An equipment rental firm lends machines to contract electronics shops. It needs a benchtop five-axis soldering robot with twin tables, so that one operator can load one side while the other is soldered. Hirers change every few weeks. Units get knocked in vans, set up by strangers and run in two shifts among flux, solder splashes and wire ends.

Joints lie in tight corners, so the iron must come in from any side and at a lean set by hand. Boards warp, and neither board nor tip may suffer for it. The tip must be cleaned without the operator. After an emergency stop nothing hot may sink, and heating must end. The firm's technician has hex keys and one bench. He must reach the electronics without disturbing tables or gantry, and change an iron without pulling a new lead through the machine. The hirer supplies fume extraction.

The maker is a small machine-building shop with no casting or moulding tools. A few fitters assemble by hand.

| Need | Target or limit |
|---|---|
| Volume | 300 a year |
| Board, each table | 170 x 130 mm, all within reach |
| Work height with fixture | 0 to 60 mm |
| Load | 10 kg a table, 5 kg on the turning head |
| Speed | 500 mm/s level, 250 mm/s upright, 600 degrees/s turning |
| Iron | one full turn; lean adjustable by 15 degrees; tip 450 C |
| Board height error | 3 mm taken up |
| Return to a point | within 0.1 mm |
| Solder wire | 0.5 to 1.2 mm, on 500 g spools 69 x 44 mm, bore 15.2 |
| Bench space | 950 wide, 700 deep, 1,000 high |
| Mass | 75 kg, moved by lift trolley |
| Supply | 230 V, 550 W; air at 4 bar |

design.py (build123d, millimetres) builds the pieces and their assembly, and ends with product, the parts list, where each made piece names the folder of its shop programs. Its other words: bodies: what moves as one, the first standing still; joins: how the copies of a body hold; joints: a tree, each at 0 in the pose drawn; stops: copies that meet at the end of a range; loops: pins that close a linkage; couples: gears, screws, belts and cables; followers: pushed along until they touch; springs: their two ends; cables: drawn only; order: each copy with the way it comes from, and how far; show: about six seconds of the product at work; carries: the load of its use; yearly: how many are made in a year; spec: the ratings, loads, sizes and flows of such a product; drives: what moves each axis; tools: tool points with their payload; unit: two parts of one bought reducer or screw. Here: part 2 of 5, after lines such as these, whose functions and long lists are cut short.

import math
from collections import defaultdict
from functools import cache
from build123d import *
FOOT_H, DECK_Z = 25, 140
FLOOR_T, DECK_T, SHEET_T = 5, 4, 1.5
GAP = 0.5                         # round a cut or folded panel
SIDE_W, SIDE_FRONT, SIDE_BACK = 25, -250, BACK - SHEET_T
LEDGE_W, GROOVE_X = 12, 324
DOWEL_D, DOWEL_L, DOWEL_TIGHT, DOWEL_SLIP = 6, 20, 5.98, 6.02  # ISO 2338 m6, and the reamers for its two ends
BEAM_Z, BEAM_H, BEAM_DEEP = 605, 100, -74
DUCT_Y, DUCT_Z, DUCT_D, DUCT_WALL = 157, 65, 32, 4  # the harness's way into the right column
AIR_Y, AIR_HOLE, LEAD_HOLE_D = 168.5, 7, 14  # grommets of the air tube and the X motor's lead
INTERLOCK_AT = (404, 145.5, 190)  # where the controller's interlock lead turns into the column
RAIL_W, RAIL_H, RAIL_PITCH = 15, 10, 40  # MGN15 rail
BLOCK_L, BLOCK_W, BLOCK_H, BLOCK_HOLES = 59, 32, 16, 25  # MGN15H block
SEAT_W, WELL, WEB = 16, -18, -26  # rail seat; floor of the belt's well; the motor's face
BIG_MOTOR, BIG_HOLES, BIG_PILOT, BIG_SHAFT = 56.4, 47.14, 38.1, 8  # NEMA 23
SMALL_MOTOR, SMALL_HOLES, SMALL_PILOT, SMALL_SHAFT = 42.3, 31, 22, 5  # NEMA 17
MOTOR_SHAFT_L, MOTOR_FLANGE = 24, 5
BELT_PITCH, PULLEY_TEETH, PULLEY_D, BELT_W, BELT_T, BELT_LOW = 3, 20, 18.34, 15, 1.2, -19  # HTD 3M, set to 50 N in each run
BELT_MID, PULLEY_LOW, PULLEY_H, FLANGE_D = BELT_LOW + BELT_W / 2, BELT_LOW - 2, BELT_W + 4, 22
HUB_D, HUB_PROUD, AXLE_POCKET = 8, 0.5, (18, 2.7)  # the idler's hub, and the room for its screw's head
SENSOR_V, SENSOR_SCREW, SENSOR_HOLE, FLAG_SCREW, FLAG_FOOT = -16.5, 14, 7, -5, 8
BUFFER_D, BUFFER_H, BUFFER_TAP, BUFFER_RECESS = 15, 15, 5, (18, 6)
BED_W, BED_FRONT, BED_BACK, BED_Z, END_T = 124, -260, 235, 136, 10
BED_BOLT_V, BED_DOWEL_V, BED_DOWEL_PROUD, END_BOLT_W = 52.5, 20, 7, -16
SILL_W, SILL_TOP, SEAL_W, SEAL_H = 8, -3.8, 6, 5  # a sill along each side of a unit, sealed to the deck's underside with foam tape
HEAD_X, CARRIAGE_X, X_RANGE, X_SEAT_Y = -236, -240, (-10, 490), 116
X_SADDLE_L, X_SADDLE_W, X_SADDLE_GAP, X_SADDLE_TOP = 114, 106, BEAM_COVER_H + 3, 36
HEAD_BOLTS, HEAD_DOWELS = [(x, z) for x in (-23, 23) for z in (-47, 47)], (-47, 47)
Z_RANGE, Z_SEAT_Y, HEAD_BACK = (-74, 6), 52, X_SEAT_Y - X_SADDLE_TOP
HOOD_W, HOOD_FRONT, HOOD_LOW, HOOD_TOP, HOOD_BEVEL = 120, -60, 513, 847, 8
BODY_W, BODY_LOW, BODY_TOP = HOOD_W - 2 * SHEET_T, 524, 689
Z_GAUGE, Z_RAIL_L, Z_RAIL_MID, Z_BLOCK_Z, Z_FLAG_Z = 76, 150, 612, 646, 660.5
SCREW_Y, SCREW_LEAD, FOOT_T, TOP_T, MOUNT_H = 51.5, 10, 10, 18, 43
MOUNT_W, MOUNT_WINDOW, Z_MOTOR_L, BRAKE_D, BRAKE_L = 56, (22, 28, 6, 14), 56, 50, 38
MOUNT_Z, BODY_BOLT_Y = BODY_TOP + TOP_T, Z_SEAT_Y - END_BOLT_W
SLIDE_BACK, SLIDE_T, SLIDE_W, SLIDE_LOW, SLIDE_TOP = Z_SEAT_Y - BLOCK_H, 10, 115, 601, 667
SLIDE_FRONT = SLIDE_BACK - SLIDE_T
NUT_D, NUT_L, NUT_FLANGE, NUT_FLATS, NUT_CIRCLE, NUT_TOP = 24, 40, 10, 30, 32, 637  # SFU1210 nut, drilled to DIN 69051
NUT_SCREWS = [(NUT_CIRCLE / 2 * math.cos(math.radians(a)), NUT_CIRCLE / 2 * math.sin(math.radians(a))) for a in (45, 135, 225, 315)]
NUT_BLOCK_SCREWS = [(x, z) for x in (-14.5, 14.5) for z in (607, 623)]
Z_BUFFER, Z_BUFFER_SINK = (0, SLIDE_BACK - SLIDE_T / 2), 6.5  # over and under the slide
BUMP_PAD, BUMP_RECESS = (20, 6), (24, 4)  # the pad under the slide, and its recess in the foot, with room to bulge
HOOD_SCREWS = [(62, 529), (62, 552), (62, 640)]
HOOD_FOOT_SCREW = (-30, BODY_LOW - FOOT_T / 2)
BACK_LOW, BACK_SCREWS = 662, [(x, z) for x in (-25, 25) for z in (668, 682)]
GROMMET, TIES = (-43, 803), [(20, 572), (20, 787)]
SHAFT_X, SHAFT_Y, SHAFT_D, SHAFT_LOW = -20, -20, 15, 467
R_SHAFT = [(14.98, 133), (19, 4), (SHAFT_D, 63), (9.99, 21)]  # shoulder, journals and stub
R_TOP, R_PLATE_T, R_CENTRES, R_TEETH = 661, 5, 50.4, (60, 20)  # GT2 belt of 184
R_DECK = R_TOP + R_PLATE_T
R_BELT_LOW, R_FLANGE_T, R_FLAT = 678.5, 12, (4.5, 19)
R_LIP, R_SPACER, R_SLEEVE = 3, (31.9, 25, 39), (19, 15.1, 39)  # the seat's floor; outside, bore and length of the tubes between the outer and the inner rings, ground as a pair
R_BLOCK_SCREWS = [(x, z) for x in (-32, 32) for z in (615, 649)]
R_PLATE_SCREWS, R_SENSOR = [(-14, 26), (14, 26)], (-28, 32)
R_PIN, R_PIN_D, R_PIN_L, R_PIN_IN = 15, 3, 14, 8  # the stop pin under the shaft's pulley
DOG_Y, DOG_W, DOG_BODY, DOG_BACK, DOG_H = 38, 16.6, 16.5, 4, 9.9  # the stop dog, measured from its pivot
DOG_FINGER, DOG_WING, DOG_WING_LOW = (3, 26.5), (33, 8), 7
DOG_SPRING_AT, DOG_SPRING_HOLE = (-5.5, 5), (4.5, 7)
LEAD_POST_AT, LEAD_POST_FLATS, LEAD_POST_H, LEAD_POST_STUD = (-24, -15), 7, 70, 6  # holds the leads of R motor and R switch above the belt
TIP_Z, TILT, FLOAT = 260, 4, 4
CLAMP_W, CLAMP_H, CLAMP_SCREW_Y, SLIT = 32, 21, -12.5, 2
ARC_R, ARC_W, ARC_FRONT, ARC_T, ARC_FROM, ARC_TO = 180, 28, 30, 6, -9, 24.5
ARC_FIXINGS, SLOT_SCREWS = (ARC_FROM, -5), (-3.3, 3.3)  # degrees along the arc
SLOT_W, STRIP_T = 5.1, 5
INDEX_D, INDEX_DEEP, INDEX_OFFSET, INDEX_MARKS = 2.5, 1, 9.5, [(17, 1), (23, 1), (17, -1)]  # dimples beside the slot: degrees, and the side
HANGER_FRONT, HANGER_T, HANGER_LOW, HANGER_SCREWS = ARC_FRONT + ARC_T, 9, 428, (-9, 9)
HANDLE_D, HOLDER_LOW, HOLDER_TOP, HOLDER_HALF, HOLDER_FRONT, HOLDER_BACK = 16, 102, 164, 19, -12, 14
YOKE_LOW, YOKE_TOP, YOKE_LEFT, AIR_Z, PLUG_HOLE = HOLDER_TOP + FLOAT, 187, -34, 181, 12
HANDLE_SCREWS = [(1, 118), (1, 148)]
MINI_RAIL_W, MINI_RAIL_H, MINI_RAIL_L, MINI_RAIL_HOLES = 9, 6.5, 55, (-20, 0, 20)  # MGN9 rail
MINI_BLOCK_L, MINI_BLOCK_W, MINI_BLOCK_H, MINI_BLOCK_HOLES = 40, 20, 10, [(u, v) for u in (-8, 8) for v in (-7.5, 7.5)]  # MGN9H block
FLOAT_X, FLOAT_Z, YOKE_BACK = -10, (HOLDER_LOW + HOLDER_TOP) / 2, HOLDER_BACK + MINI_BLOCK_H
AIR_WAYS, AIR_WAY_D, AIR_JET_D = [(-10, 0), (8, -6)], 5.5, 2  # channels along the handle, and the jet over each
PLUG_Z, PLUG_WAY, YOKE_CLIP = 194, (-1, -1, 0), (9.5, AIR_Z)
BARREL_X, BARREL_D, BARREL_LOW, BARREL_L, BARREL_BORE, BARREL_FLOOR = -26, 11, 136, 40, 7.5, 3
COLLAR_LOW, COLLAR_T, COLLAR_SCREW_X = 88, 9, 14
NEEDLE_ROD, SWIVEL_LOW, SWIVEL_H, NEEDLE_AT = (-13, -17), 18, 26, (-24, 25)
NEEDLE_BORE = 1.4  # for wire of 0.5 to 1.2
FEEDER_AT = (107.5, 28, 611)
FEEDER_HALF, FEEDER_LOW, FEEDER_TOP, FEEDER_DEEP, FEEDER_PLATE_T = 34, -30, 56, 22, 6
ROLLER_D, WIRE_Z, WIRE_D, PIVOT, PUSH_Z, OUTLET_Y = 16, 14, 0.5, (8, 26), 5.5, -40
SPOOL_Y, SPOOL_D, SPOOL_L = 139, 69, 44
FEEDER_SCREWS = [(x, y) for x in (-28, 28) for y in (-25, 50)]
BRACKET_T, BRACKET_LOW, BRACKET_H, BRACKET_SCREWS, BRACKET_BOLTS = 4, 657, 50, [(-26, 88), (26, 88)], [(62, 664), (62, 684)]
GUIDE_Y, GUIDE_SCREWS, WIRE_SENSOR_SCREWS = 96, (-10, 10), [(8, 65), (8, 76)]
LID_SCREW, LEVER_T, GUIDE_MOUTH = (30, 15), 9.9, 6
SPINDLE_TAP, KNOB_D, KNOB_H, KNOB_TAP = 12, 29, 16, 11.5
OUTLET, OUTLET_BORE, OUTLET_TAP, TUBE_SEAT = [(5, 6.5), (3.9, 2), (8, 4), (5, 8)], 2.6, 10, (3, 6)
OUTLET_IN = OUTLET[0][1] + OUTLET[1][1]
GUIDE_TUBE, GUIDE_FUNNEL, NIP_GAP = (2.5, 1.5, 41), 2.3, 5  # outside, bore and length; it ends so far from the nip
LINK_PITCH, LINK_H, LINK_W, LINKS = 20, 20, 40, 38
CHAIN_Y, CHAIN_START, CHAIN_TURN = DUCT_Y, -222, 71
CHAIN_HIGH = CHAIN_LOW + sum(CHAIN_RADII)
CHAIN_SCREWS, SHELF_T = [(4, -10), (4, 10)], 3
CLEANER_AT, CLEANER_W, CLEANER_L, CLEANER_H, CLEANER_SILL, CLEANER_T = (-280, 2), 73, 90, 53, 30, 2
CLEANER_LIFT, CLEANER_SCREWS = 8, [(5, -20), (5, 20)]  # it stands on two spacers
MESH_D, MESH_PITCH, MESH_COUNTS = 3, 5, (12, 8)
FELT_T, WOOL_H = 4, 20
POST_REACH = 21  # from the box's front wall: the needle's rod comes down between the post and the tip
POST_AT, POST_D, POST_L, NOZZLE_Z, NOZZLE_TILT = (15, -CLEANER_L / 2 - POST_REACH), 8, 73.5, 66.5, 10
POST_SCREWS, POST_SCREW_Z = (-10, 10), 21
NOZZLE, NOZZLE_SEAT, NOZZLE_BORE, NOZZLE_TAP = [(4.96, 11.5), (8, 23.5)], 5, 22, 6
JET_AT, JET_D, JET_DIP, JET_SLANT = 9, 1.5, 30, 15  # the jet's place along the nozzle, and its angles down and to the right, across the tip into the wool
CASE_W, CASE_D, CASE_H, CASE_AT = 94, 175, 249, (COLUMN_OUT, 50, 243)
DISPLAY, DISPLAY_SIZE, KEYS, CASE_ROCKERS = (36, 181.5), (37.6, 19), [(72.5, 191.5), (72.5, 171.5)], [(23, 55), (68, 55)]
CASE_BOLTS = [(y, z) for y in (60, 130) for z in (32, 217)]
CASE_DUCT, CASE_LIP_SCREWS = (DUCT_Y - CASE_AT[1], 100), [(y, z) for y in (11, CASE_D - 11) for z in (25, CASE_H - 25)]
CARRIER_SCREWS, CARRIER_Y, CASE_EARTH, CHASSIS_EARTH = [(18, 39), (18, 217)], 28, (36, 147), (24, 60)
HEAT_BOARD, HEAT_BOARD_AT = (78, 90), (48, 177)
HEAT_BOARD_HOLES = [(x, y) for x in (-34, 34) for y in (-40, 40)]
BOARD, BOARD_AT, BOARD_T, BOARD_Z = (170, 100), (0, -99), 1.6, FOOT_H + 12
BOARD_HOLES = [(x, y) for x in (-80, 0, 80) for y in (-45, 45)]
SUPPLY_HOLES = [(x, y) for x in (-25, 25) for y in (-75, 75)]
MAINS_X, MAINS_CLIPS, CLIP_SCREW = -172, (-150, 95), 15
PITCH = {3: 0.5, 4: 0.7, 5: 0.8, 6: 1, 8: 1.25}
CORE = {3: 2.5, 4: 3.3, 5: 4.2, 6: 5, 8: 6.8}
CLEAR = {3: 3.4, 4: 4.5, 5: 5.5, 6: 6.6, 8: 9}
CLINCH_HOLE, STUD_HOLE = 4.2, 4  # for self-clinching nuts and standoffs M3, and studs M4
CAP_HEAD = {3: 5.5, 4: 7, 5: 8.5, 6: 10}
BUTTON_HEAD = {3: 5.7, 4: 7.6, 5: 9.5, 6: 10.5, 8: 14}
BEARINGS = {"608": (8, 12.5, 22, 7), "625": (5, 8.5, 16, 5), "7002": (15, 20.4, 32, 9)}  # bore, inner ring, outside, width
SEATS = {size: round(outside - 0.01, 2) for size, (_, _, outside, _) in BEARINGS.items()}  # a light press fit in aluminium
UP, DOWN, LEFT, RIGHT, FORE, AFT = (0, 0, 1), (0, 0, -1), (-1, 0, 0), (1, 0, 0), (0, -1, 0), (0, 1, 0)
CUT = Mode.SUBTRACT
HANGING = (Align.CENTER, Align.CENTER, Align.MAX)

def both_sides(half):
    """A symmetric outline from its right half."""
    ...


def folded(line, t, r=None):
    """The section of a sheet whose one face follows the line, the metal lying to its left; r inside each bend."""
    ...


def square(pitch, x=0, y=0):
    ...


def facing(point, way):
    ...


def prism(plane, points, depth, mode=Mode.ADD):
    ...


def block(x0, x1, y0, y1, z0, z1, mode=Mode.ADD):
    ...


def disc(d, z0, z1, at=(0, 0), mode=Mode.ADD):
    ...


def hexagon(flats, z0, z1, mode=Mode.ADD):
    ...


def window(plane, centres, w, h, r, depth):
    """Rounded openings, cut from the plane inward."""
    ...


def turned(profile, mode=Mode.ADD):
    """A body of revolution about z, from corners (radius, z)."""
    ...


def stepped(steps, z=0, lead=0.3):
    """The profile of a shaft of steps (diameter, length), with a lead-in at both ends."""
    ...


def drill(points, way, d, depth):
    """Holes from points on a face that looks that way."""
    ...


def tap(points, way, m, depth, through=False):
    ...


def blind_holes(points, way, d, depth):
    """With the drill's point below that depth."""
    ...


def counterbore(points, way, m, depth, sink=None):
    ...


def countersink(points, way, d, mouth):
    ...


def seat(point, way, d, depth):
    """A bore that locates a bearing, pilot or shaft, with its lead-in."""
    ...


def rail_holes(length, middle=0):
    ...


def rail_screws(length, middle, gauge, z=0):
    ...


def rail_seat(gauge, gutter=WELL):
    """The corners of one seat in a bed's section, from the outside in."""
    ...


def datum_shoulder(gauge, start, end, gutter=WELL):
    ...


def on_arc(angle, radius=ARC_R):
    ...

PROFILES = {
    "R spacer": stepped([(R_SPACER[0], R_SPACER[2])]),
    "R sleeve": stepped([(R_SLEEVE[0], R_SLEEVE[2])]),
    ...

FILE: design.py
# ================================================================ Z unit
def make_z_body():
    out, back = BODY_W / 2, Z_SEAT_Y - HEAD_BACK
    with BuildPart() as body:
        prism(Plane.YZ.offset(BODY_LOW), both_sides([(out, back, 1), (out, -1, 1), (out - 6, -1, 1), (out - 6, WELL, 1), *rail_seat(Z_GAUGE)]), BODY_TOP - BODY_LOW)
        datum_shoulder(Z_GAUGE, BODY_LOW, BODY_TOP)
        tap(rail_screws(Z_RAIL_L, Z_RAIL_MID, Z_GAUGE), UP, 3, 8)
        counterbore([(BEAM_Z + z, x, WELL) for x, z in HEAD_BOLTS], UP, 5, WELL - back)
        drill([(BEAM_Z + z, 0, WELL) for z in HEAD_DOWELS], UP, DOWEL_SLIP, WELL - back)
        tap([(Z_FLAG_Z + Z_RANGE[1] + SENSOR_SCREW, SENSOR_V, WELL)], UP, 3, WELL - back, through=True)
        tap([(z, x, back) for x, z in BACK_SCREWS], DOWN, 4, WELL - back, through=True)
        for s, end in ((-1, BODY_LOW), (1, BODY_TOP)):
            tap([(end, v * Z_GAUGE / 2, END_BOLT_W) for v in (-1, 1)], (s, 0, 0), 5, 14)
            tap([(z, s * out, Z_SEAT_Y - y) for y, z in HOOD_SCREWS], (0, s, 0), 4, 6, through=True)
        tap([(z, -out, Z_SEAT_Y - y) for y, z in BRACKET_BOLTS], FORE, 4, 6, through=True)
    return body.part


def hood_plan(width, front, back):
    """The head's bevelled outline, seen from above."""
    return both_sides([(width / 2 - HOOD_BEVEL, front), (width / 2, front + HOOD_BEVEL), (width / 2, back)])


def make_z_foot():
    with BuildPart() as foot:
        prism(Plane.XY.offset(-FOOT_T), hood_plan(BODY_W, HOOD_FRONT + SHEET_T + 0.8, HEAD_BACK), FOOT_T)
        drill([(SHAFT_X, SHAFT_Y)], UP, 21, FOOT_T)
        drill([Z_BUFFER], UP, *BUMP_RECESS)
        counterbore([(s * Z_GAUGE / 2, BODY_BOLT_Y, -FOOT_T) for s in (-1, 1)], DOWN, 5, FOOT_T)
        for s in (-1, 1):
            tap([(s * BODY_W / 2, HOOD_FOOT_SCREW[0], -FOOT_T / 2)], (s, 0, 0), 3, 8)
    return foot.part


def make_z_bearing_plate():
    with BuildPart() as plate:
        block(-48, 48, SCREW_Y - MOUNT_W / 2, HEAD_BACK, 0, TOP_T)
        seat((0, SCREW_Y, TOP_T), UP, SEATS["608"], 2 * BEARINGS["608"][3])
        drill([(0, SCREW_Y, TOP_T)], UP, 18, TOP_T)
        drill([(s * Z_GAUGE / 2, BODY_BOLT_Y, TOP_T) for s in (-1, 1)], UP, CLEAR[5], TOP_T)
        tap([(*p, TOP_T) for p in square(BIG_HOLES, 0, SCREW_Y)], UP, 4, 13)
        counterbore([(*Z_BUFFER, TOP_T)], UP, 4, TOP_T, sink=Z_BUFFER_SINK)
    return plate.part


def make_z_motor_mount():
    """A cup round the coupling; its floor clamps the bearings' outer rings."""
    with BuildPart() as mount:
        with BuildSketch():
            RectangleRounded(MOUNT_W, MOUNT_W, 4)
        extrude(amount=MOUNT_H)
        seat((0, 0, MOUNT_H), UP, BIG_PILOT + 0.1, MOUNT_H - 5)
        drill([(0, 0, 0)], DOWN, 18, 5)
        drill([(*p, MOUNT_H) for p in square(BIG_HOLES)], UP, CLEAR[4], MOUNT_H)
        window(Plane.XZ.offset(MOUNT_W / 2), [(0, MOUNT_H / 2)], *MOUNT_WINDOW)  # for the coupling's key
    return mount.part


def make_z_slide():
    """Its raised corner holds the stop dog's spring."""
    out, raised = SLIDE_W / 2, SLIDE_TOP + 10
    with BuildPart() as slide:
        prism(Plane.XZ.offset(-SLIDE_T), [(-out, SLIDE_LOW), (out, SLIDE_LOW), (out, SLIDE_TOP), (SHAFT_X, SLIDE_TOP, 5.5), (SHAFT_X, raised), (-out, raised)], SLIDE_T)
        counterbore([(x, 0, z) for s in (-1, 1) for x, z in square(BLOCK_HOLES, s * Z_GAUGE / 2, Z_BLOCK_Z)], FORE, 3, SLIDE_T)
        counterbore([(x, 0, z) for x, z in NUT_BLOCK_SCREWS], FORE, 4, SLIDE_T)
        tap([(SHAFT_X + x, 0, z) for x, z in R_BLOCK_SCREWS], FORE, 5, SLIDE_T, through=True)
        drill([(SHAFT_X + DOG_SPRING_AT[0], 0, R_DECK + DOG_SPRING_AT[1])], FORE, *DOG_SPRING_HOLE)
        tap([(-FLAG_SCREW, 0, Z_FLAG_Z)], FORE, 3, SLIDE_T, through=True)
    return slide.part


def make_nut_block():
    with BuildPart() as part:
        block(-19.5, 19.5, SLIDE_BACK - SCREW_Y, 17, SLIDE_LOW - NUT_TOP, 0)
        seat((0, 0, 0), UP, NUT_D, NUT_TOP - SLIDE_LOW)
        tap(NUT_SCREWS, UP, 4, 7)
        tap([(x, SLIDE_BACK - SCREW_Y, z - NUT_TOP) for x, z in NUT_BLOCK_SCREWS], FORE, 4, 8)
    return part.part


def make_z_cover():
    """Slides off to the front, past the feeder's bracket."""
    out, back = HOOD_W / 2, HEAD_BACK + SHEET_T
    line = [(-out, back), (-out, HOOD_FRONT + HOOD_BEVEL), (HOOD_BEVEL - out, HOOD_FRONT)]
    with BuildPart() as cover:
        prism(Plane.XY.offset(HOOD_LOW), folded(both_sides(line), SHEET_T), HOOD_TOP - SHEET_T - HOOD_LOW)
        drill([(out, y, z) for y, z in HOOD_SCREWS], RIGHT, CLEAR[4], HOOD_W)
        drill([(out, *HOOD_FOOT_SCREW)], RIGHT, CLEAR[3], HOOD_W)
        block(out - SHEET_T, out, FEEDER_AT[1] + FEEDER_PLATE_T + 1, back, BRACKET_LOW - 1, BRACKET_LOW + BRACKET_H + 1, CUT)
        block(-out, SHEET_T - out, HEAD_BACK - GAP, back, BEAM_Z - X_SADDLE_W / 2 - 1, BEAM_Z + X_SADDLE_W / 2 + 1, CUT)  # round the carriage
        drill([(-out, y - CLIP_SCREW, z) for y, z in TIES], LEFT, CLINCH_HOLE, SHEET_T)
    return cover.part


def make_z_lid():
    """Back and top of the head; the top lies on the cover's edge."""
    out, back = BODY_W / 2 - GAP, HEAD_BACK + SHEET_T
    with BuildPart() as lid:
        prism(Plane.YZ.offset(-out), folded([(back, BACK_LOW), (back, HOOD_TOP), (0, HOOD_TOP)], SHEET_T), 2 * out)
        prism(Plane.XY.offset(HOOD_TOP - SHEET_T), hood_plan(HOOD_W, HOOD_FRONT, back - 5), SHEET_T)
        drill([(x, back, z) for x, z in BACK_SCREWS], AFT, CLEAR[4], SHEET_T)
        drill([(GROMMET[0], back, GROMMET[1])], AFT, 23, SHEET_T)
    return lid.part


def make_chain_bracket():
    front, shelf = HEAD_BACK + SHEET_T, CHAIN_HIGH - LINK_H / 2
    with BuildPart() as bracket:
        prism(Plane.YZ.offset(-46), folded([(CHAIN_Y + 22, shelf), (front, shelf), (front, BACK_LOW)], SHELF_T), 92)
        drill([(x, front, z) for x, z in BACK_SCREWS], FORE, CLEAR[4], SHELF_T)
        tap([(chain_pins(0)[-1].real + u - HEAD_X, CHAIN_Y + v, shelf) for u, v in CHAIN_SCREWS], UP, 3, SHELF_T, through=True)
    return bracket.part


# ================================================================ R unit
def make_r_block():
    back, height = SLIDE_FRONT - SHAFT_Y, R_TOP - SLIDE_LOW
    with BuildPart() as part:
        prism(Plane.XY, both_sides([(21, -21, 12), (21, back - R_FLANGE_T, 6.5), (37, back - R_FLANGE_T), (37, back)]), height)
        drill([(0, 0, height)], UP, 25, height)
        seat((0, 0, height), UP, SEATS["7002"], height - R_LIP)
        drill([(x, back, z - SLIDE_LOW) for x, z in R_BLOCK_SCREWS], AFT, CLEAR[5], R_FLANGE_T)
        tap([(*p, height) for p in R_PLATE_SCREWS], UP, 4, 10)
        drill([(0, DOG_Y, height)], UP, CLEAR[3], 2)  # clears the end of the dog's pivot screw
    return part.part


def spacer(profile, bore, length):
    with BuildPart() as tube:
        turned(profile)
        drill([(0, 0, length)], UP, bore, length)
    return tube.part


def make_r_spacer():
    return spacer(PROFILES["R spacer"], *R_SPACER[1:])


def make_r_sleeve():
    return spacer(PROFILES["R sleeve"], *R_SLEEVE[1:])


def make_r_motor_plate():
    back = DOG_Y + 5
    with BuildPart() as plate:
        prism(Plane.XY.offset(-R_PLATE_T), [(-30, -23, 6), (74, -23, 3), (74, 23, 3), (21, 23, 6), (21, back, 2), (-35, back, 2), (-35, 5, 6)], R_PLATE_T)
        drill([(0, 0)], UP, 27, R_PLATE_T)
        drill(R_PLATE_SCREWS, UP, CLEAR[4], R_PLATE_T)
        window(Plane.XY, [(R_CENTRES, 0)], SMALL_PILOT + 3.2, SMALL_PILOT + 0.2, 12, R_PLATE_T)  # the motor slides to tension the belt
        window(Plane.XY, square(SMALL_HOLES, R_CENTRES), 6.6, 3.6, 2, R_PLATE_T)
        tap([(0, DOG_Y), (R_SENSOR[0], R_SENSOR[1] - SENSOR_SCREW)], UP, 3, R_PLATE_T, through=True)
        tap([LEAD_POST_AT], UP, 4, R_PLATE_T, through=True)
    return plate.part


# The dog swings so far to each side before it meets the head of a screw of the motor plate
DOG_STOP = (R_PLATE_SCREWS[1][0], DOG_Y - R_PLATE_SCREWS[1][1])
DOG_SWING = math.degrees(math.acos((DOG_W + CAP_HEAD[4]) / 2 / math.hypot(*DOG_STOP)) - math.atan2(DOG_STOP[1], DOG_STOP[0]))


def make_stop_dog():
    """Stops the shaft 3 degrees beyond each end of its turn. At -180 the pulley's pin finds it lying on its stop;
    at +180 the pin has swung it across against its spring, and only then does its wing cover the home switch."""
    half, (width, reach), (span, blade), swing = DOG_W / 2, DOG_FINGER, DOG_WING, math.radians(DOG_SWING)
    back, slope = DOG_BACK / math.cos(swing), half * math.tan(swing)  # at rest its back lies square to the spring
    with BuildPart() as dog:
        prism(Plane.XY.offset(0.1), [(-half, back + slope, 1), (half, back - slope, 1), *both_sides([(half, -DOG_BODY, 1), (width / 2, -DOG_BODY, 3.2), (width / 2, -reach, 0.5)])], DOG_H - 0.1)
        prism(Plane.XY.offset(DOG_WING_LOW), [(0, -DOG_BODY), (0, 0), (-half, 0), (-half, blade - DOG_BODY, 3.2), (-span, blade - DOG_BODY, 1), (-span, -DOG_BODY, 1)], DOG_H - DOG_WING_LOW)
        drill([(0, 0, DOG_H)], UP, 4, DOG_H)
    return dog.part


def make_r_shaft():
    top = sum(length for _, length in R_SHAFT)
    with BuildPart() as shaft:
        turned(PROFILES["R shaft"])
        block(-6, 6, -6, -R_FLAT[0], top - R_FLAT[1], top, CUT)  # flat for the pulley's set screw
    return shaft.part


# ================================================================ Iron mount
def make_shaft_clamp():
    half = CLAMP_W / 2
    with BuildPart() as clamp:
        prism(Plane.XY, both_sides([(half, -19, 2), (half, HANGER_FRONT)]), CLAMP_H)
        seat((0, 0, CLAMP_H), UP, SHAFT_D, CLAMP_H)
        drill([(half, CLAMP_SCREW_Y, 14)], RIGHT, CLEAR[5], CLAMP_W)
        block(-SLIT / 2, SLIT / 2, -19, 0, 0, CLAMP_H, CUT)
        tap([(x, HANGER_FRONT, CLAMP_H / 2) for x in HANGER_SCREWS], AFT, 4, 12)
    return clamp.part


def make_hanger():
    with BuildPart() as hanger:
        prism(Plane.XZ, both_sides([(15, HANGER_LOW - TIP_Z, 3), (15, SHAFT_LOW + CLAMP_H - TIP_Z)]), HANGER_T)
        counterbore([(x, 0, SHAFT_LOW + CLAMP_H / 2 - TIP_Z) for x in HANGER_SCREWS], AFT, 4, HANGER_T)
        drill([(x, 0, z) for x, z in map(on_arc, SLOT_SCREWS)], AFT, SLOT_W, HANGER_T)
    return hanger.part


def make_arc_plate():
    """Its slot is centred on the iron's tip, which so stays on the R axis at any tilt."""
    slot_from = TILT + SLOT_SCREWS[0]
    with BuildPart() as plate:
        with BuildSketch(Plane.XZ):
            SlotArc(Edge.make_three_point_arc(*map(on_arc, (ARC_FROM, 10, ARC_TO))), ARC_W)
            SlotArc(Edge.make_three_point_arc(*map(on_arc, (slot_from, 10, ARC_TO))), SLOT_W, mode=CUT)
        extrude(amount=ARC_T, dir=FORE)
        drill([(x, 0, z) for x, z in map(on_arc, ARC_FIXINGS)], AFT, CLEAR[4], ARC_T)
        drill([(x, -ARC_T, z) for x, z in (on_arc(angle, ARC_R + side * INDEX_OFFSET) for angle, side in INDEX_MARKS)], FORE, INDEX_D, INDEX_DEEP)
    return plate.part


def make_nut_strip():
    with BuildPart() as strip:
        with BuildSketch(Plane.XZ):
            with Locations((0, ARC_R)):
                RectangleRounded(32, 12, 2)
        extrude(amount=STRIP_T)
        tap([(x, 0, z) for x, z in map(on_arc, SLOT_SCREWS)], AFT, 5, STRIP_T, through=True)
    return strip.part


AIR_PORTS = [((YOKE_LEFT, AIR_WAYS[0][1], AIR_Z), LEFT), ((AIR_WAYS[1][0], HOLDER_FRONT, AIR_Z), FORE)]


def make_float_yoke():
    """Carries the float plate and the spring barrel. Each air port ends in a jet that blows down one of the holder's channels."""
    with BuildPart() as yoke:
        prism(Plane.XY.offset(YOKE_LOW), [(YOKE_LEFT, HOLDER_FRONT, 2), (HOLDER_HALF, HOLDER_FRONT, 2), (HOLDER_HALF, YOKE_BACK, 2), (YOKE_LEFT, YOKE_BACK)], YOKE_TOP - YOKE_LOW)
        drill([(0, 0, YOKE_LOW)], DOWN, PLUG_HOLE, YOKE_TOP - YOKE_LOW)
        drill([(BARREL_X, 0, YOKE_LOW)], DOWN, BARREL_D, BARREL_LOW + BARREL_L - YOKE_LOW)
        tap([(BARREL_X, HOLDER_FRONT, YOKE_LOW + 4)], FORE, 3, 9, through=True)
        tap([(x, YOKE_BACK, z) for x, z in map(on_arc, ARC_FIXINGS)], AFT, 4, 9)
        tap([(YOKE_LEFT, *YOKE_CLIP)], LEFT, 3, 6)
        for (port, way), jet in zip(AIR_PORTS, AIR_WAYS):
            tap([port], way, 5, 4.5, through=True)
            blind_holes([port], way, CORE[5], math.dist(port[:2], jet) + 1.2)
            drill([(*jet, YOKE_LOW)], DOWN, AIR_JET_D, AIR_Z - YOKE_LOW)
    return yoke.part


def make_float_plate():
    """Hangs between yoke and arc plate, and carries the block of the iron's ball slide."""
    t, middle, half = ARC_FRONT - YOKE_BACK, FLOAT_Z + FLOAT / 2, MINI_BLOCK_W / 2 + 3
    with BuildPart() as plate:
        prism(Plane.XZ.offset(-ARC_FRONT), [(FLOAT_X - half, middle - 14, 2), (FLOAT_X + half, middle - 14, 2), (FLOAT_X + half, middle + 14), (FLOAT_X, YOKE_LOW, 6), (FLOAT_X, YOKE_TOP, 2),
                                            (YOKE_LEFT, YOKE_TOP, 2), (YOKE_LEFT, YOKE_LOW), (FLOAT_X - half, middle + 14, 6)], t)
        drill([(x, ARC_FRONT, z) for x, z in map(on_arc, ARC_FIXINGS)], AFT, CLEAR[4], t)
        counterbore([(FLOAT_X + v, ARC_FRONT, middle + u) for u, v in MINI_BLOCK_HOLES], AFT, 3, t, sink=3)
    return plate.part


def make_iron_holder():
    """Its two air channels are open to the handle along their whole length."""
    height = HOLDER_TOP - HOLDER_LOW
    with BuildPart() as holder:
        prism(Plane.XZ.offset(-HOLDER_BACK), [(HOLDER_HALF, HOLDER_LOW), (HOLDER_HALF, HOLDER_TOP), (-HOLDER_HALF, HOLDER_TOP), (-HOLDER_HALF, HOLDER_LOW + 8, 3.2),
                                            (BARREL_X - 5, HOLDER_LOW + 8), (BARREL_X - 5, HOLDER_LOW)], HOLDER_BACK - HOLDER_FRONT)
        seat((0, 0, HOLDER_LOW), DOWN, HANDLE_D, height)
        drill([(*p, HOLDER_LOW) for p in AIR_WAYS], DOWN, AIR_WAY_D, height)
        tap([(FLOAT_X, HOLDER_BACK, FLOAT_Z + u) for u in MINI_RAIL_HOLES], AFT, 3, 6)
        tap([(BARREL_X, 0, HOLDER_LOW)], DOWN, 4, 8, through=True)
        tap([(HOLDER_HALF, *p) for p in HANDLE_SCREWS], RIGHT, 4, 14, through=True)
    return holder.part


def make_spring_barrel():
    with BuildPart() as barrel:
        turned(PROFILES["Spring barrel"])
        drill([(0, 0, BARREL_L)], UP, BARREL_BORE, BARREL_L - BARREL_FLOOR)
        drill([(0, 0, 0)], DOWN, CLEAR[4], BARREL_FLOOR)
    return barrel.part


def make_needle_collar():
    with BuildPart() as collar:
        prism(Plane.XY, [(-20, -25, 3), (-6, -25, 3), (6, -12, 6), (20, -12, 1), (20, 12, 1), (-20, 12, 3)], COLLAR_T)
        seat((0, 0, COLLAR_T), UP, HANDLE_D, COLLAR_T)
        drill([(*NEEDLE_ROD, COLLAR_T)], UP, 5.1, COLLAR_T)
        tap([(COLLAR_SCREW_X, -12, COLLAR_T / 2)], FORE, 3, 24, through=True)
        drill([(COLLAR_SCREW_X, -12, COLLAR_T / 2)], FORE, CLEAR[3], 12)
        block(0, 20, -SLIT / 2, SLIT / 2, 0, COLLAR_T, CUT)
        tap([(NEEDLE_ROD[0], -25, COLLAR_T / 2)], FORE, 3, 8, through=True)
    return collar.part


def make_needle_rod():
    with BuildPart() as rod:
        disc(5, 0, COLLAR_LOW + COLLAR_T - SWIVEL_LOW)
    return rod.part


def make_swivel():
    x, y = NEEDLE_ROD
    with BuildPart() as swivel:
        prism(Plane.YZ.offset(x - 6), [(y - 15, 0, 2), (y + 6, 0, 2), (y + 6, SWIVEL_H, 2), (y - 15, SWIVEL_H, 2)], 12)
        drill([(x, y, SWIVEL_H)], UP, 5.1, SWIVEL_H)
        drill([(x + 6, NEEDLE_AT[0], NEEDLE_AT[1] - SWIVEL_LOW)], RIGHT, 5, 12)
        tap([(x - 6, y, SWIVEL_H - 6)], LEFT, 3, 6, through=True)
        tap([(x, y - 15, NEEDLE_AT[1] - SWIVEL_LOW)], FORE, 3, 8, through=True)
    return swivel.part


def make_needle_holder():
    with BuildPart() as holder:
        turned(PROFILES["Needle holder"])
        drill([(5, 0, 0)], RIGHT, 4, 10)
        tap([(0, 0, 7)], UP, 3, 7, through=True)
    return holder.part


# ================================================================ Feeder
def make_feeder_bracket():
    side, front, t = BODY_W / 2, FEEDER_AT[1] + FEEDER_PLATE_T, BRACKET_T
    with BuildPart() as bracket:
        prism(Plane.XY.offset(BRACKET_LOW), folded([(side, HEAD_BACK), (side, front), (FEEDER_AT[0] + FEEDER_HALF - 1, front)], t), BRACKET_H)
        drill([(side, y, z) for y, z in BRACKET_BOLTS], LEFT, CLEAR[4], t)
        tap([(FEEDER_AT[0] + x, front, FEEDER_AT[2] + y) for x, y in BRACKET_SCREWS], FORE, 3, t, through=True)
    return bracket.part

def make_spool_arm():
    """The plate that carries motor, rollers, wire guide and spool."""
    t = FEEDER_PLATE_T
    with BuildPart() as arm:
        prism(Plane.XY.offset(-t), both_sides([(FEEDER_HALF, FEEDER_LOW, 4), (FEEDER_HALF, SPOOL_Y + FEEDER_HALF, FEEDER_HALF)]), t)
        drill([(-ROLLER_D / 2, 0)], UP, SMALL_PILOT + 0.2, t)
        counterbore(square(SMALL_HOLES, -ROLLER_D / 2) + BRACKET_SCREWS, UP, 3, t)
        counterbore([(*p, -t) for p in FEEDER_SCREWS] + [(x, GUIDE_Y, -t) for x in GUIDE_SCREWS], DOWN, 3, t)
        tap(WIRE_SENSOR_SCREWS + [PIVOT], UP, 3, t, through=True)
        drill([(0, SPOOL_Y)], UP, CLEAR[5], t)
    return arm.part


def make_feeder_body():
    out = FEEDER_HALF - 1
    with BuildPart() as body:
        prism(Plane.XY, both_sides([(6.5, OUTLET_Y, 2), (6.5, FEEDER_LOW, 4.5), (out, FEEDER_LOW, 4), (out, FEEDER_TOP, 2)]), FEEDER_DEEP)
        window(Plane.XY.offset(FEEDER_DEEP), [(1.5, 11)], 47, 50, 5, FEEDER_DEEP)
        tap(FEEDER_SCREWS, DOWN, 3, 9)
        drill([(0, FEEDER_TOP, WIRE_Z)], AFT, OUTLET_BORE, 22)
        drill([(0, OUTLET_Y, WIRE_Z)], FORE, CORE[5], 28)
        tap([(0, OUTLET_Y, WIRE_Z)], FORE, 5, OUTLET_TAP, through=True)
        tap([(out, 0, PUSH_Z)], RIGHT, 6, 9, through=True)
        for s in (-1, 1):
            tap([(s * out, *LID_SCREW)], (s, 0, 0), 3, 12, through=True)
    return body.part


def make_feeder_cover():
    front = FEEDER_DEEP + 2
    with BuildPart() as cover:
        prism(Plane.XZ.offset(-48), folded(both_sides([(FEEDER_HALF, 10), (FEEDER_HALF, front)]), 1), 71)
        window(Plane.XY.offset(front), [(0, 0)], 37, 15, 7.5, 1)
        drill([(FEEDER_HALF, *LID_SCREW)], RIGHT, CLEAR[3], 2 * FEEDER_HALF)
    return cover.part


def make_drive_roller():
    with BuildPart() as roller:
        turned(PROFILES["Drive roller"])
        drill([(0, 0, 1)], DOWN, SMALL_SHAFT, 18)
        tap([(0, -7, 5)], FORE, 3, 7, through=True)
    return roller.part


def make_pressure_lever():
    x = ROLLER_D / 2
    with BuildPart() as lever:
        prism(Plane.XY.offset(0.1), [(x - 5, -7, 2), (x + 7, -7, 2), (x + 7, PIVOT[1] + 6, 5), (x - 5, PIVOT[1] + 6, 5)], LEVER_T - 0.1)
        disc(8, LEVER_T, WIRE_Z - 2.5, (x, 0))
        tap([(x, 0, WIRE_Z - 2.5)], UP, 5, 12, through=True)
        drill([(*PIVOT, 10)], UP, 4, 10)
        drill([(x + 7, 0, PUSH_Z)], RIGHT, 6.5, 2)
    return lever.part


def make_thumb_screw():
    with BuildPart() as screw:
        turned(PROFILES["Thumb screw"])
    return screw.part


def make_wire_guide():
    with BuildPart() as guide:
        block(-16, 16, -4, 4, 0, 20)
        drill([(0, 4, WIRE_Z)], AFT, 2.5, 8)
        countersink([(0, 4, WIRE_Z)], AFT, 2.5, GUIDE_MOUTH)
        tap([(x, 0, 0) for x in GUIDE_SCREWS], DOWN, 3, 9)
    return guide.part


def make_wire_outlet():
    with BuildPart() as outlet:
        turned(PROFILES["Wire outlet"])
        drill([(0, 0, -OUTLET_IN)], DOWN, OUTLET_BORE, 12 + OUTLET_IN - TUBE_SEAT[1])
        tap([(0, 0, 12)], UP, *TUBE_SEAT)  # the PTFE tube screws into it
    return outlet.part


def make_guide_tube():
    """One leads the wire into the nip, and one takes it from there to the PTFE tube; the mouth is coned."""
    outside, bore, length = GUIDE_TUBE
    with BuildPart() as tube:
        disc(outside, -length, 0)
        drill([(0, 0)], UP, bore, length)
        countersink([(0, 0)], UP, bore, GUIDE_FUNNEL)
    return tube.part


def make_spindle():
    with BuildPart() as spindle:
        turned(PROFILES["Spindle"])
        tap([(0, 0, 0)], DOWN, 5, SPINDLE_TAP)
    return spindle.part


def make_spool_knob():
    with BuildPart() as knob:
        turned(PROFILES["Spool knob"])
        tap([(0, 0, 0)], DOWN, 6, KNOB_TAP, through=True)
        drill([(0, 0, 0)], DOWN, CORE[6], KNOB_TAP + 2 * PITCH[6])
    return knob.part


def coil(outside, wire, length):
    with BuildPart() as spring:
        disc(outside, 0, length)
        disc(outside - 2 * wire, 0, length, mode=CUT)
    return spring.part


# Outside diameter, wire and fitted length
DOG_SPRING = (4, 0.4, SLIDE_FRONT - SHAFT_Y + DOG_SPRING_HOLE[1] - DOG_Y - DOG_BACK)
FLOAT_SPRING = (6.5, 0.5, BARREL_L - BARREL_FLOOR - 4)
LEVER_SPRING = (6, 0.8, 10)


def make_dog_spring():
    return coil(*DOG_SPRING)


def make_float_spring():
    return coil(*FLOAT_SPRING)


def make_lever_spring():
    return coil(*LEVER_SPRING)


# ================================================================ Tip cleaner
def make_cleaner_box():
    """Catches the solder that is blown off; the air leaves through the felt at the back."""
    x, y, h, t = CLEANER_W / 2, CLEANER_L / 2, CLEANER_H, CLEANER_T
    relief, seam, (across, up) = 2 * t + GAP, t + 0.2, MESH_COUNTS
    with BuildPart() as box:
        prism(Plane.YZ.offset(relief - x), folded([(-y, h), (-y, 0), (y, 0), (y, h)], t), CLEANER_W - 2 * relief)
        prism(Plane.XZ.offset(relief - y), folded([(-x, h), (-x, 0), (x, 0), (x, h)], t), CLEANER_L - 2 * relief)
        for s in (-1, 1):  # above the reliefs the walls meet at the corners
            block(seam - x, x - seam, s * y, s * (y - t), relief, h)
            block(s * x, s * (x - t), seam - y, y - seam, relief, h)
        block(22 - x, x, -y, t - y, CLEANER_SILL, h, CUT)
        drill([(MESH_PITCH * (i - (across - 1) / 2), y, 11 + MESH_PITCH * j) for i in range(across) for j in range(up)], AFT, MESH_D, t)
        drill([(*p, t) for p in CLEANER_SCREWS], UP, CLEAR[3], t)
        drill([(POST_AT[0] + k, -y, POST_SCREW_Z) for k in POST_SCREWS], FORE, CLEAR[3], t)
    return box.part


def make_post_block():
    with BuildPart() as part:
        block(-15.5, 15.5, -8, POST_REACH, -6, 6)
        drill([(0, 0, 6)], UP, POST_D + 0.1, 12)
        drill([(x, -8, 0) for x in POST_SCREWS], FORE, CLEAR[3], 8 + POST_REACH)
        tap([(0, -8, 0)], FORE, 3, 8, through=True)
    return part.part


NOZZLE_WAY = Vector(-math.cos(math.radians(NOZZLE_TILT)), 0, math.sin(math.radians(NOZZLE_TILT)))
JET_WAY = Vector(0, math.cos(math.radians(JET_SLANT)), -math.sin(math.radians(JET_SLANT)))


def make_nozzle_post():
    with BuildPart() as post:
        disc(POST_D, 0, POST_L)
        drill([Vector(0, 0, NOZZLE_Z) + NOZZLE_WAY * 6], NOZZLE_WAY, NOZZLE_SEAT, 12)
        tap([(0, 0, POST_L)], UP, 3, POST_L - NOZZLE_Z, through=True)
    return post.part


def make_nozzle():
    with BuildPart() as nozzle:
        turned(PROFILES["Nozzle"])
        drill([(0, 0, 28.5)], UP, CORE[5], NOZZLE_BORE)
        tap([(0, 0, 28.5)], UP, 5, NOZZLE_TAP, through=True)
        drill([Vector(0, 0, JET_AT) + JET_WAY * 6], JET_WAY, JET_D, 6)
    return nozzle.part


# ================================================================ Temperature controller, measured from its lower left front corner
def make_controller_chassis():
    t, lip = SHEET_T, CASE_W - SHEET_T
    with BuildPart() as chassis:
        prism(Plane.XY.offset(t + GAP), folded([(lip, CASE_D - 18), (lip, CASE_D), (0, CASE_D), (0, 0), (lip, 0), (lip, 18)], t), CASE_H - 2 * (t + GAP))
        for low in (0, CASE_H - 6):  # the lips keep clear of the hood's bends
            block(lip - 2 * t - 1, CASE_W, 0, CASE_D, low, low + 6, CUT)
        window(Plane.XZ, [DISPLAY], DISPLAY_SIZE[0] + 1.6, DISPLAY_SIZE[1] + 1.6, 0.4, t)
        window(Plane.XZ, KEYS, 9.8, 7.8, 0.5, t)
        window(Plane.XZ, CASE_ROCKERS, 13, 19.2, 0.3, t)  # KCD1 rockers
        drill([(0, y, z) for y, z in CASE_BOLTS], LEFT, CLEAR[5], t)
        drill([(0, y, z) for y, z in CARRIER_SCREWS], LEFT, CLEAR[3], t)
        drill([(0, *CASE_DUCT)], LEFT, DUCT_D + 0.5, t)
        drill([(lip, y, z) for y, z in CASE_LIP_SCREWS], RIGHT, CLINCH_HOLE, t)
        drill([(CHASSIS_EARTH[0], CASE_D, CHASSIS_EARTH[1])], AFT, STUD_HOLE, t)
    return chassis.part


def make_controller_hood():
    with BuildPart() as hood:
        prism(Plane.XZ.offset(-CASE_D), folded([(0, 0), (CASE_W, 0), (CASE_W, CASE_H), (0, CASE_H)], SHEET_T, r=3), CASE_D + 1.5)
        drill([(CASE_W, y, z) for y, z in CASE_LIP_SCREWS], RIGHT, CLEAR[3], SHEET_T)
        drill([(CASE_W, CASE_D / 2 + y, CASE_H / 2 + z) for y, z in SUPPLY_HOLES], RIGHT, CLEAR[4], SHEET_T)
        drill([(*CASE_EARTH, 0)], DOWN, STUD_HOLE, SHEET_T)
        drill([(INTERLOCK_AT[0] - CASE_AT[0], INTERLOCK_AT[1] - CASE_AT[1])], DOWN, AIR_HOLE, SHEET_T)
        window(Plane.XY.offset(SHEET_T), [(36, 20 + 7 * k) for k in range(10)], 40, 3, 1.5, SHEET_T)  # vents
        window(Plane.YZ.offset(CASE_W), [(151, 150 + 8 * k) for k in range(9)], 9, 3, 1.5, SHEET_T)  # vents
    return hood.part


def make_board_carrier():
    t, back = SHEET_T, CARRIER_Y + SHEET_T
    with BuildPart() as carrier:
        prism(Plane.XY.offset(129), folded([(88, back), (t, back), (t, 11)], t), 96)
        block(t, 2 * t, 11, 25, 31, 129)
        window(Plane.XZ.offset(-CARRIER_Y), [HEAT_BOARD_AT], 56, 80, 4, t)
        drill([(HEAT_BOARD_AT[0] + x, back, HEAT_BOARD_AT[1] + z) for x, z in HEAT_BOARD_HOLES], AFT, CLINCH_HOLE, t)
        drill([(t, y, z) for y, z in CARRIER_SCREWS], LEFT, CLINCH_HOLE, t)
    return carrier.part


def board(size, holes):
    with BuildPart() as part:
        with BuildSketch():
            Rectangle(*size)
            with Locations(*holes):
                Circle(1.6, mode=CUT)
        extrude(amount=BOARD_T)
    return part.part


def make_motion_board():
    return board(BOARD, BOARD_HOLES)


def make_heater_board():
    return board(HEAT_BOARD, HEAT_BOARD_HOLES)


# ================================================================ Standard parts
def shank(m, length):
    return [(0, -length), (0.4 * m, -length), (m / 2, 0.1 * m - length)]


def cap_screw(m, length):
    r = CAP_HEAD[m] / 2
    with BuildPart() as screw:
        turned(shank(m, length) + [(m / 2, 0), (r, 0), (r, 0.9 * m), (r - 0.1 * m, m), (0, m)])
        hexagon(0.8 * m, 0.45 * m, m, CUT)
    return screw.part


def button_screw(m, length):
    r, h = BUTTON_HEAD[m] / 2, 0.55 * m
    with BuildPart() as screw:
        turned(shank(m, length) + [(m / 2, 0), (r, 0), (r, 0.2 * h), (0.8 * r, 0.65 * h), (0.45 * r, h), (0, h)])
        hexagon(0.62 * m, 0.3 * h, h, CUT)
    return screw.part


def hex_screw(m, length, flats, head):
    with BuildPart() as screw:
        turned(shank(m, length) + [(m / 2, 0), (0, 0)])
        hexagon(flats, 0, head)
    return screw.part


def sunk_screw(m, length):
    with BuildPart() as screw:
        turned(shank(m, length) + [(m / 2, -0.62 * m), (1.12 * m, 0), (0, 0)])
        hexagon(0.66 * m, -0.44 * m, 0, CUT)
    return screw.part


def set_screw(m, length):
    with BuildPart() as screw:
        turned(shank(m, length) + [(m / 2, 0), (0, 0)])
        hexagon(m / 2, -m / 2, 0, CUT)
    return screw.part


def nut(m, flats, height):
    with BuildPart() as part:
        hexagon(flats, 0, height)
        turned([(m / 2, 0), (flats / 2 - 0.05, 0), (0.6 * flats, 0.2 * height), (0.6 * flats, 0.8 * height), (flats / 2 - 0.05, height), (m / 2, height)], Mode.INTERSECT)
    return part.part


def locknut(m, flats, height, overall):
    with BuildPart() as part:
        add(nut(m, flats, height))
        turned([(m / 2, height), (0.47 * flats, height), (0.4 * flats, overall), (m / 2, overall)])
    return part.part


def make_clinch_nut():
    with BuildPart() as part:
        turned([(1.5, -0.9), (CLINCH_HOLE / 2, -0.9), (CLINCH_HOLE / 2, 0), (3.15, 0), (3.15, 1.5), (1.5, 1.5)])
    return part.part


def make_bump_pad():
    d, h = BUMP_PAD
    with BuildPart() as pad:
        turned([(0, -h), (0.42 * d, -h), (d / 2, 0), (0, 0)])
    return pad.part


def ring(bore, outside, height):
    with BuildPart() as part:
        disc(outside, 0, height)
        disc(bore, 0, height, mode=CUT)
    return part.part


def inner_ring(size):
    bore, race, _, width = BEARINGS[size]
    return ring(bore, race, width)


def outer_ring(size):
    _, race, outside, width = BEARINGS[size]
    return ring(race + (0.1 if size == "625" else 0.55), outside, width)


def dowel(d, length):
    with BuildPart() as pin:
        turned(stepped([(d, length)], lead=d / 10))
    return pin.part


def make_earth_stud():
    with BuildPart() as stud:
        turned([(0, 0), (2, 0), (2, 15.5), (1.5, 16), (0, 16)])
    return stud.part


def make_buffer():
    with BuildPart() as buffer:
        disc(BUFFER_D, 0, BUFFER_H)
        drill([(0, 0)], DOWN, 4, BUFFER_TAP)
    return buffer.part


def make_deck_seal():
    """Drawn at its free height; the deck squeezes it by a quarter."""
    front, back, out = SIDE_FRONT + LEDGE_W, BED_BACK + END_T + SEAL_W, BED_W / 2 + SILL_W - GAP
    with BuildPart() as seal:
        block(front, back, -out, out, SILL_TOP, SILL_TOP + SEAL_H)
        block(front, back - SEAL_W, SEAL_W - out, out - SEAL_W, SILL_TOP, SILL_TOP + SEAL_H, CUT)
    return seal.part


def make_cleaner_felt():
    x, y, t = CLEANER_W / 2 - CLEANER_T, CLEANER_L / 2 - CLEANER_T, CLEANER_T
    with BuildPart() as felt:
        block(-x, x, y + t, y + t + FELT_T, 2 * t, CLEANER_H)
    return felt.part


def make_cleaner_wool():
    x, y, t = CLEANER_W / 2 - CLEANER_T, CLEANER_L / 2 - CLEANER_T, CLEANER_T
    with BuildPart() as wool:
        block(-x, x, 5 - y, y, t, t + WOOL_H)
        fillet(wool.edges(), 2 * t)
        drill([(*p, t) for p in CLEANER_SCREWS], DOWN, 7, t)  # it gives way to the screws' heads
    return wool.part


def make_pivot_screw():
    with BuildPart() as screw:
        turned(stepped([(3, 5), (3.96, 10), (7, 3)], z=-5))
        hexagon(2, 11, 13, CUT)
    return screw.part


def make_foot():
    with BuildPart() as foot:
        turned([(0, -FOOT_H), (23, -FOOT_H, 2), (25, 0), (4, 0), (4, 15), (0, 15)])
    return foot.part


# ================================================================ Bought drive parts
def rail(length):
    with BuildPart() as part:
        prism(Plane.YZ.offset(-length / 2), both_sides([(RAIL_W / 2, 0), (RAIL_W / 2, 6), (RAIL_W / 2 - 1.2, 7.2), (RAIL_W / 2, 8.4), (RAIL_W / 2, RAIL_H)]), length)
        drill([(u, 0, RAIL_H) for u in rail_holes(length)], UP, 3.5, RAIL_H)
        drill([(u, 0, RAIL_H) for u in rail_holes(length)], UP, 6, 4.5)
    return part.part


def make_rail_block():
    out = RAIL_W / 2 + 0.02
    with BuildPart() as part:
        block(-21.5, 21.5, -BLOCK_W / 2, BLOCK_W / 2, 4, BLOCK_H)
        block(-BLOCK_L / 2, BLOCK_L / 2, -15.5, 15.5, 4, BLOCK_H - 0.5)  # end caps with wipers
        prism(Plane.YZ.offset(-BLOCK_L / 2), both_sides([(out, 0), (out, 6), (out - 1.2, 7.2), (out, 8.4), (out, RAIL_H + 0.02)]), BLOCK_L, CUT)
        drill([(*p, BLOCK_H) for p in square(BLOCK_HOLES)], UP, 3, 4.5)
    return part.part


def make_float_rail():
    out = MINI_RAIL_W / 2
    with BuildPart() as part:
        prism(Plane.YZ.offset(-MINI_RAIL_L / 2), both_sides([(out, 0), (out, 3.9), (out - 0.8, 4.7), (out, 5.5), (out, MINI_RAIL_H)]), MINI_RAIL_L)
        drill([(u, 0, MINI_RAIL_H) for u in MINI_RAIL_HOLES], UP, 3.5, MINI_RAIL_H)
        drill([(u, 0, MINI_RAIL_H) for u in MINI_RAIL_HOLES], UP, 6, 3.5)
    return part.part


def make_float_block():  # its balls are preloaded, so it is drawn without play
    out = MINI_RAIL_W / 2
    with BuildPart() as part:
        block(-MINI_BLOCK_L / 2, MINI_BLOCK_L / 2, -MINI_BLOCK_W / 2, MINI_BLOCK_W / 2, 2, MINI_BLOCK_H)
        prism(Plane.YZ.offset(-MINI_BLOCK_L / 2), both_sides([(out, 0), (out, 3.9), (out - 0.8, 4.7), (out, 5.5), (out, MINI_RAIL_H)]), MINI_BLOCK_L, CUT)
        drill([(*p, MINI_BLOCK_H) for p in MINI_BLOCK_HOLES], UP, 3, 3.5)
    return part.part


def big_motor(length, brake=0):
    half, waist = BIG_MOTOR / 2, 19
    with BuildPart() as motor:
        prism(Plane.XY.offset(-MOTOR_FLANGE), both_sides([(half, -half, 4), (half, half, 4)]), MOTOR_FLANGE)
        prism(Plane.XY.offset(-length), both_sides([(waist, -half), (waist, -waist, 4), (half, -waist), (half, waist), (waist, waist, 4), (waist, half)]), length)
        disc(BIG_PILOT, 0, 1.6)
        block(-half - 6, -half, -8, 8, 6 - length, 14 - length)  # keyed socket
        if brake:
            disc(BRAKE_D, -length - brake, -length)
            block(-half - 6, 0, -5, 5, -length - 18, -length - 10)  # keyed socket
        drill(square(BIG_HOLES), UP, 4.5, MOTOR_FLANGE)
        disc(BIG_SHAFT + 0.1, -40, 2, mode=CUT)
    return motor.part


def make_small_motor():
    half = SMALL_MOTOR / 2
    with BuildPart() as motor:
        prism(Plane.XY.offset(-40), both_sides([(half - 4, -half), (half, 4 - half), (half, half - 4), (half - 4, half)]), 40)
        disc(SMALL_PILOT, 0, 2)
        block(-half - 9, -half, -8, 8, -37, -27)  # keyed socket
        drill(square(SMALL_HOLES), UP, 3, 4.5)
        disc(SMALL_SHAFT + 0.1, -30, 2, mode=CUT)
    return motor.part


def rotor(d, inside):
    with BuildPart() as shaft:
        turned(stepped([(d, inside + MOTOR_SHAFT_L)], z=-inside))
        block(-d, d, -d, 0.5 - d / 2, 5, MOTOR_SHAFT_L, CUT)
    return shaft.part


def toothed_wheel(teeth, outside, groove, width, flange):
    with BuildSketch(Plane.XY.offset(1)) as section:
        Circle(outside / 2)
        with PolarLocations(outside / 2 - 0.2, teeth):
            Circle(groove, mode=CUT)
    extrude(section.sketch, amount=width)
    disc(flange, 0, 1)
    disc(flange, width + 1, width + 2)


def pulley(teeth, outside, groove, width, flange, hub, bore, m, pins=()):
    """Hub below, flanged teeth above; the set screw comes from -y."""
    with BuildPart() as part:
        toothed_wheel(teeth, outside, groove, width, flange)
        disc(hub, -8, 0)
        disc(bore, -8, width + 2, mode=CUT)
        drill([(0, -hub / 2, -4)], FORE, m, hub / 2)
        for pin in pins:
            drill([pin], DOWN, R_PIN_D - 0.02, R_PIN_IN)
    return part.part


def make_axis_pulley():
    """It has no hub; two set screws go in between the teeth."""
    with BuildPart() as part:
        toothed_wheel(PULLEY_TEETH, PULLEY_D, 0.95, PULLEY_H - 2, FLANGE_D)
        disc(BIG_SHAFT, 0, PULLEY_H, mode=CUT)
        drill([(0, -PULLEY_D / 2, PULLEY_H / 2)], FORE, 4, PULLEY_D / 2)
        drill([(PULLEY_D / 2, 0, PULLEY_H / 2)], RIGHT, 4, PULLEY_D / 2)
    return part.part


def make_idler():  # its bearings are left undrawn
    with BuildPart() as part:
        toothed_wheel(PULLEY_TEETH, PULLEY_D, 0.95, PULLEY_H - 2, FLANGE_D)
        disc(HUB_D + 0.1, 0, PULLEY_H, mode=CUT)
    return part.part


R_PULLEYS = [round(2 * teeth / math.pi - 0.51, 2) for teeth in R_TEETH]


def make_shaft_pulley():
    return pulley(R_TEETH[0], R_PULLEYS[0], 0.6, 10, 42, 22, 10, 4, [(R_PIN, 0)])


def make_motor_pulley():
    return pulley(R_TEETH[1], R_PULLEYS[1], 0.6, 10, 16, 16, SMALL_SHAFT, 3)


def belt(centres, d0, d1, t, width):  # drawn to the roots of its teeth
    lean = math.asin((d0 - d1) / 2 / centres)
    with BuildPart() as part:
        with BuildSketch():
            for more, mode in ((t, Mode.ADD), (0, CUT)):
                r0, r1 = d0 / 2 + more, d1 / 2 + more
                a, b = (r0 * math.sin(lean), r0 * math.cos(lean)), (centres + r1 * math.sin(lean), r1 * math.cos(lean))
                with BuildLine():
                    Line(a, b)
                    ThreePointArc(b, (centres + r1, 0), (b[0], -b[1]))
                    Line((b[0], -b[1]), (a[0], -a[1]))
                    ThreePointArc((a[0], -a[1]), (-r0, 0), a)
                make_face(mode=mode)
        extrude(amount=width, dir=UP)
    return part.part


def make_ball_screw():  # its ball track is left plain
    """Hangs in its pair of bearings; the lower end is free."""
    low, shoulder = BODY_LOW + 3, MOUNT_Z - 2 * BEARINGS["608"][3]
    with BuildPart() as screw:
        turned(stepped([(12, shoulder - low), (8, 20), (6.35, 12)], z=low))
    return screw.part


def make_ball_nut():
    with BuildPart() as part:
        disc(40, 0, NUT_FLANGE)
        block(-20, 20, -NUT_FLATS / 2, NUT_FLATS / 2, 0, NUT_FLANGE, Mode.INTERSECT)
        disc(NUT_D - 0.04, NUT_FLANGE - NUT_L, 0)
        disc(12.1, NUT_FLANGE - NUT_L, NUT_FLANGE, mode=CUT)
        drill(NUT_SCREWS + [(s * NUT_CIRCLE / 2, 0) for s in (-1, 1)], DOWN, CLEAR[4], NUT_FLANGE)
    return part.part


def make_coupling():
    with BuildPart() as part:
        turned(stepped([(25, 11), (20, 8), (25, 11)]))
        disc(6.35, 0, 15, mode=CUT)
        disc(BIG_SHAFT, 12.5, 30, mode=CUT)
        for low in (0, 19):
            block(-0.5, 0.5, -13, 0, low, low + 11, CUT)
    return part.part


def make_home_switch():
    with BuildPart() as switch:
        block(-5, 8, -5, 5, 0, 6)
        block(8, 22, -5, 5, 0, 4)
        drill([(SENSOR_SCREW, 0)], DOWN, 3.2, 4)
    return switch.part


def chain_link(fork=True, tongue=True):
    """Outer cheeks with eyes at one end, inner cheeks with pins at the other; an end piece has a foot with a comb for cable ties in place of one pair."""
    out, h, middle = LINK_W / 2, LINK_H / 2, LINK_PITCH / 2
    with BuildPart() as link:
        for s in (-1, 1):
            if fork:
                prism(Plane.XZ.offset(-s * (out - 1) - 1), [(-9.8, -h, 9.8), (middle, -h), (middle, h), (-9.8, h, 9.8)], 2)
                drill([(0, s * out, 0)], (0, s, 0), 5.2, 2)
            if tongue:
                prism(Plane.XZ.offset(-s * (out - 3.1) - 0.9), [(middle, -h), (LINK_PITCH + 9.8, -h, 9.8), (LINK_PITCH + 9.8, h, 9.8), (middle, h)], 1.8)
                with Locations(facing((LINK_PITCH, s * out, 0), (0, s, 0))):
                    Cylinder(2.5, 4, align=HANGING)
        if fork and tongue:
            for s in (-1, 1):
                block(middle - 3, middle + 3, -out, out, s * h, s * (h - 2))
        else:
            s, x = (1, LINK_PITCH - CHAIN_SCREWS[0][0]) if fork else (-1, CHAIN_SCREWS[0][0])
            block(middle - 3 * s, x + 5 * s, -out, out, s * h, s * (h - 2))
            for v in (-10.5, -3.5, 3.5, 10.5):
                block(x + 5 * s, x + 10 * s, v - 2, v + 2, s * h, s * (h - 2))
            drill([(x, v, s * h) for _, v in CHAIN_SCREWS], (0, 0, s), CLEAR[3], 2)
    return link.part


# ================================================================ Bought parts of the head
def make_iron():
    with BuildPart() as iron:
        turned(stepped([(8.5, 12), (11, 14), (13.5, 46), (HANDLE_D - 0.04, 76), (8, 10)], z=14))
        block(3, 4, -1, 1, HOLDER_TOP, HOLDER_TOP + 8, CUT)  # the keyway of its plug
        hexagon(14, 78, 86)  # sleeve nut
        disc(6.5, 14, 40, mode=CUT)
    return iron.part


def make_iron_plug():
    """Pushes onto the iron's tail. With its set screws slack the iron pulls off it, downward, and the lead stays in the machine."""
    with BuildPart() as plug:
        turned(stepped([(PLUG_HOLE - 1.5, PLUG_Z + 5 - HOLDER_TOP)], z=HOLDER_TOP, lead=0.8))
        with Locations(facing((0, 0, PLUG_Z), -Vector(PLUG_WAY))):
            Cylinder(4, 14, align=HANGING)
        drill([(0, 0, HOLDER_TOP)], DOWN, 8, 8)
        block(3.1, 4.2, -0.9, 0.9, HOLDER_TOP + 1, HOLDER_TOP + 8)
    return plug.part


def make_iron_tip():
    with BuildPart() as tip:
        turned([(0, 0), (0.8, 0), (3.25, 8), (3.25, 40), (0, 40)])
    return tip.part


def make_needle():
    with BuildPart() as needle:
        turned(stepped([(1.8, 9), (3.98, 24), (6, 14)], z=-26, lead=0.1))
        disc(NEEDLE_BORE, -26, 21, mode=CUT)
        disc(3, 12, 21, mode=CUT)
    return needle.part


def make_spool():
    with BuildPart() as spool:
        turned(stepped([(SPOOL_D, 3), (56, SPOOL_L - 6), (SPOOL_D, 3)], lead=1))
        disc(15.2, 0, SPOOL_L, mode=CUT)
    return spool.part


def make_wire_sensor():
    with BuildPart() as sensor:
        block(-30, 3.5, 58, 82, 0, 18)
        block(3.5, 13, 58, 82, 0, 7)
        drill([(0, 82, WIRE_Z)], AFT, 2.5, 24)
        drill(WIRE_SENSOR_SCREWS, DOWN, CLEAR[3], 7)
    return sensor.part


def make_elbow():
    with BuildPart() as elbow:
        turned(stepped([(5, 4), (7, 4), (9.5, 9.5), (5, 3)], z=-4))
        hexagon(8, 0, 3)
        with Locations(facing((16, 0, 8.5), RIGHT)):
            Cylinder(4.3, 16, align=HANGING)
        disc(2.5, -4, 8.5, mode=CUT)
        drill([(16, 0, 8.5)], RIGHT, 4, 17.5)
    return elbow.part


def fitting(thread, length, bore):
    with BuildPart() as part:
        turned(stepped([(thread, length), (8.5, 15), (10, 2)], z=-length))
        hexagon(10, 0, 8)
        disc(bore, -length, 4, mode=CUT)
        disc(4.1, 4, 17, mode=CUT)
    return part.part
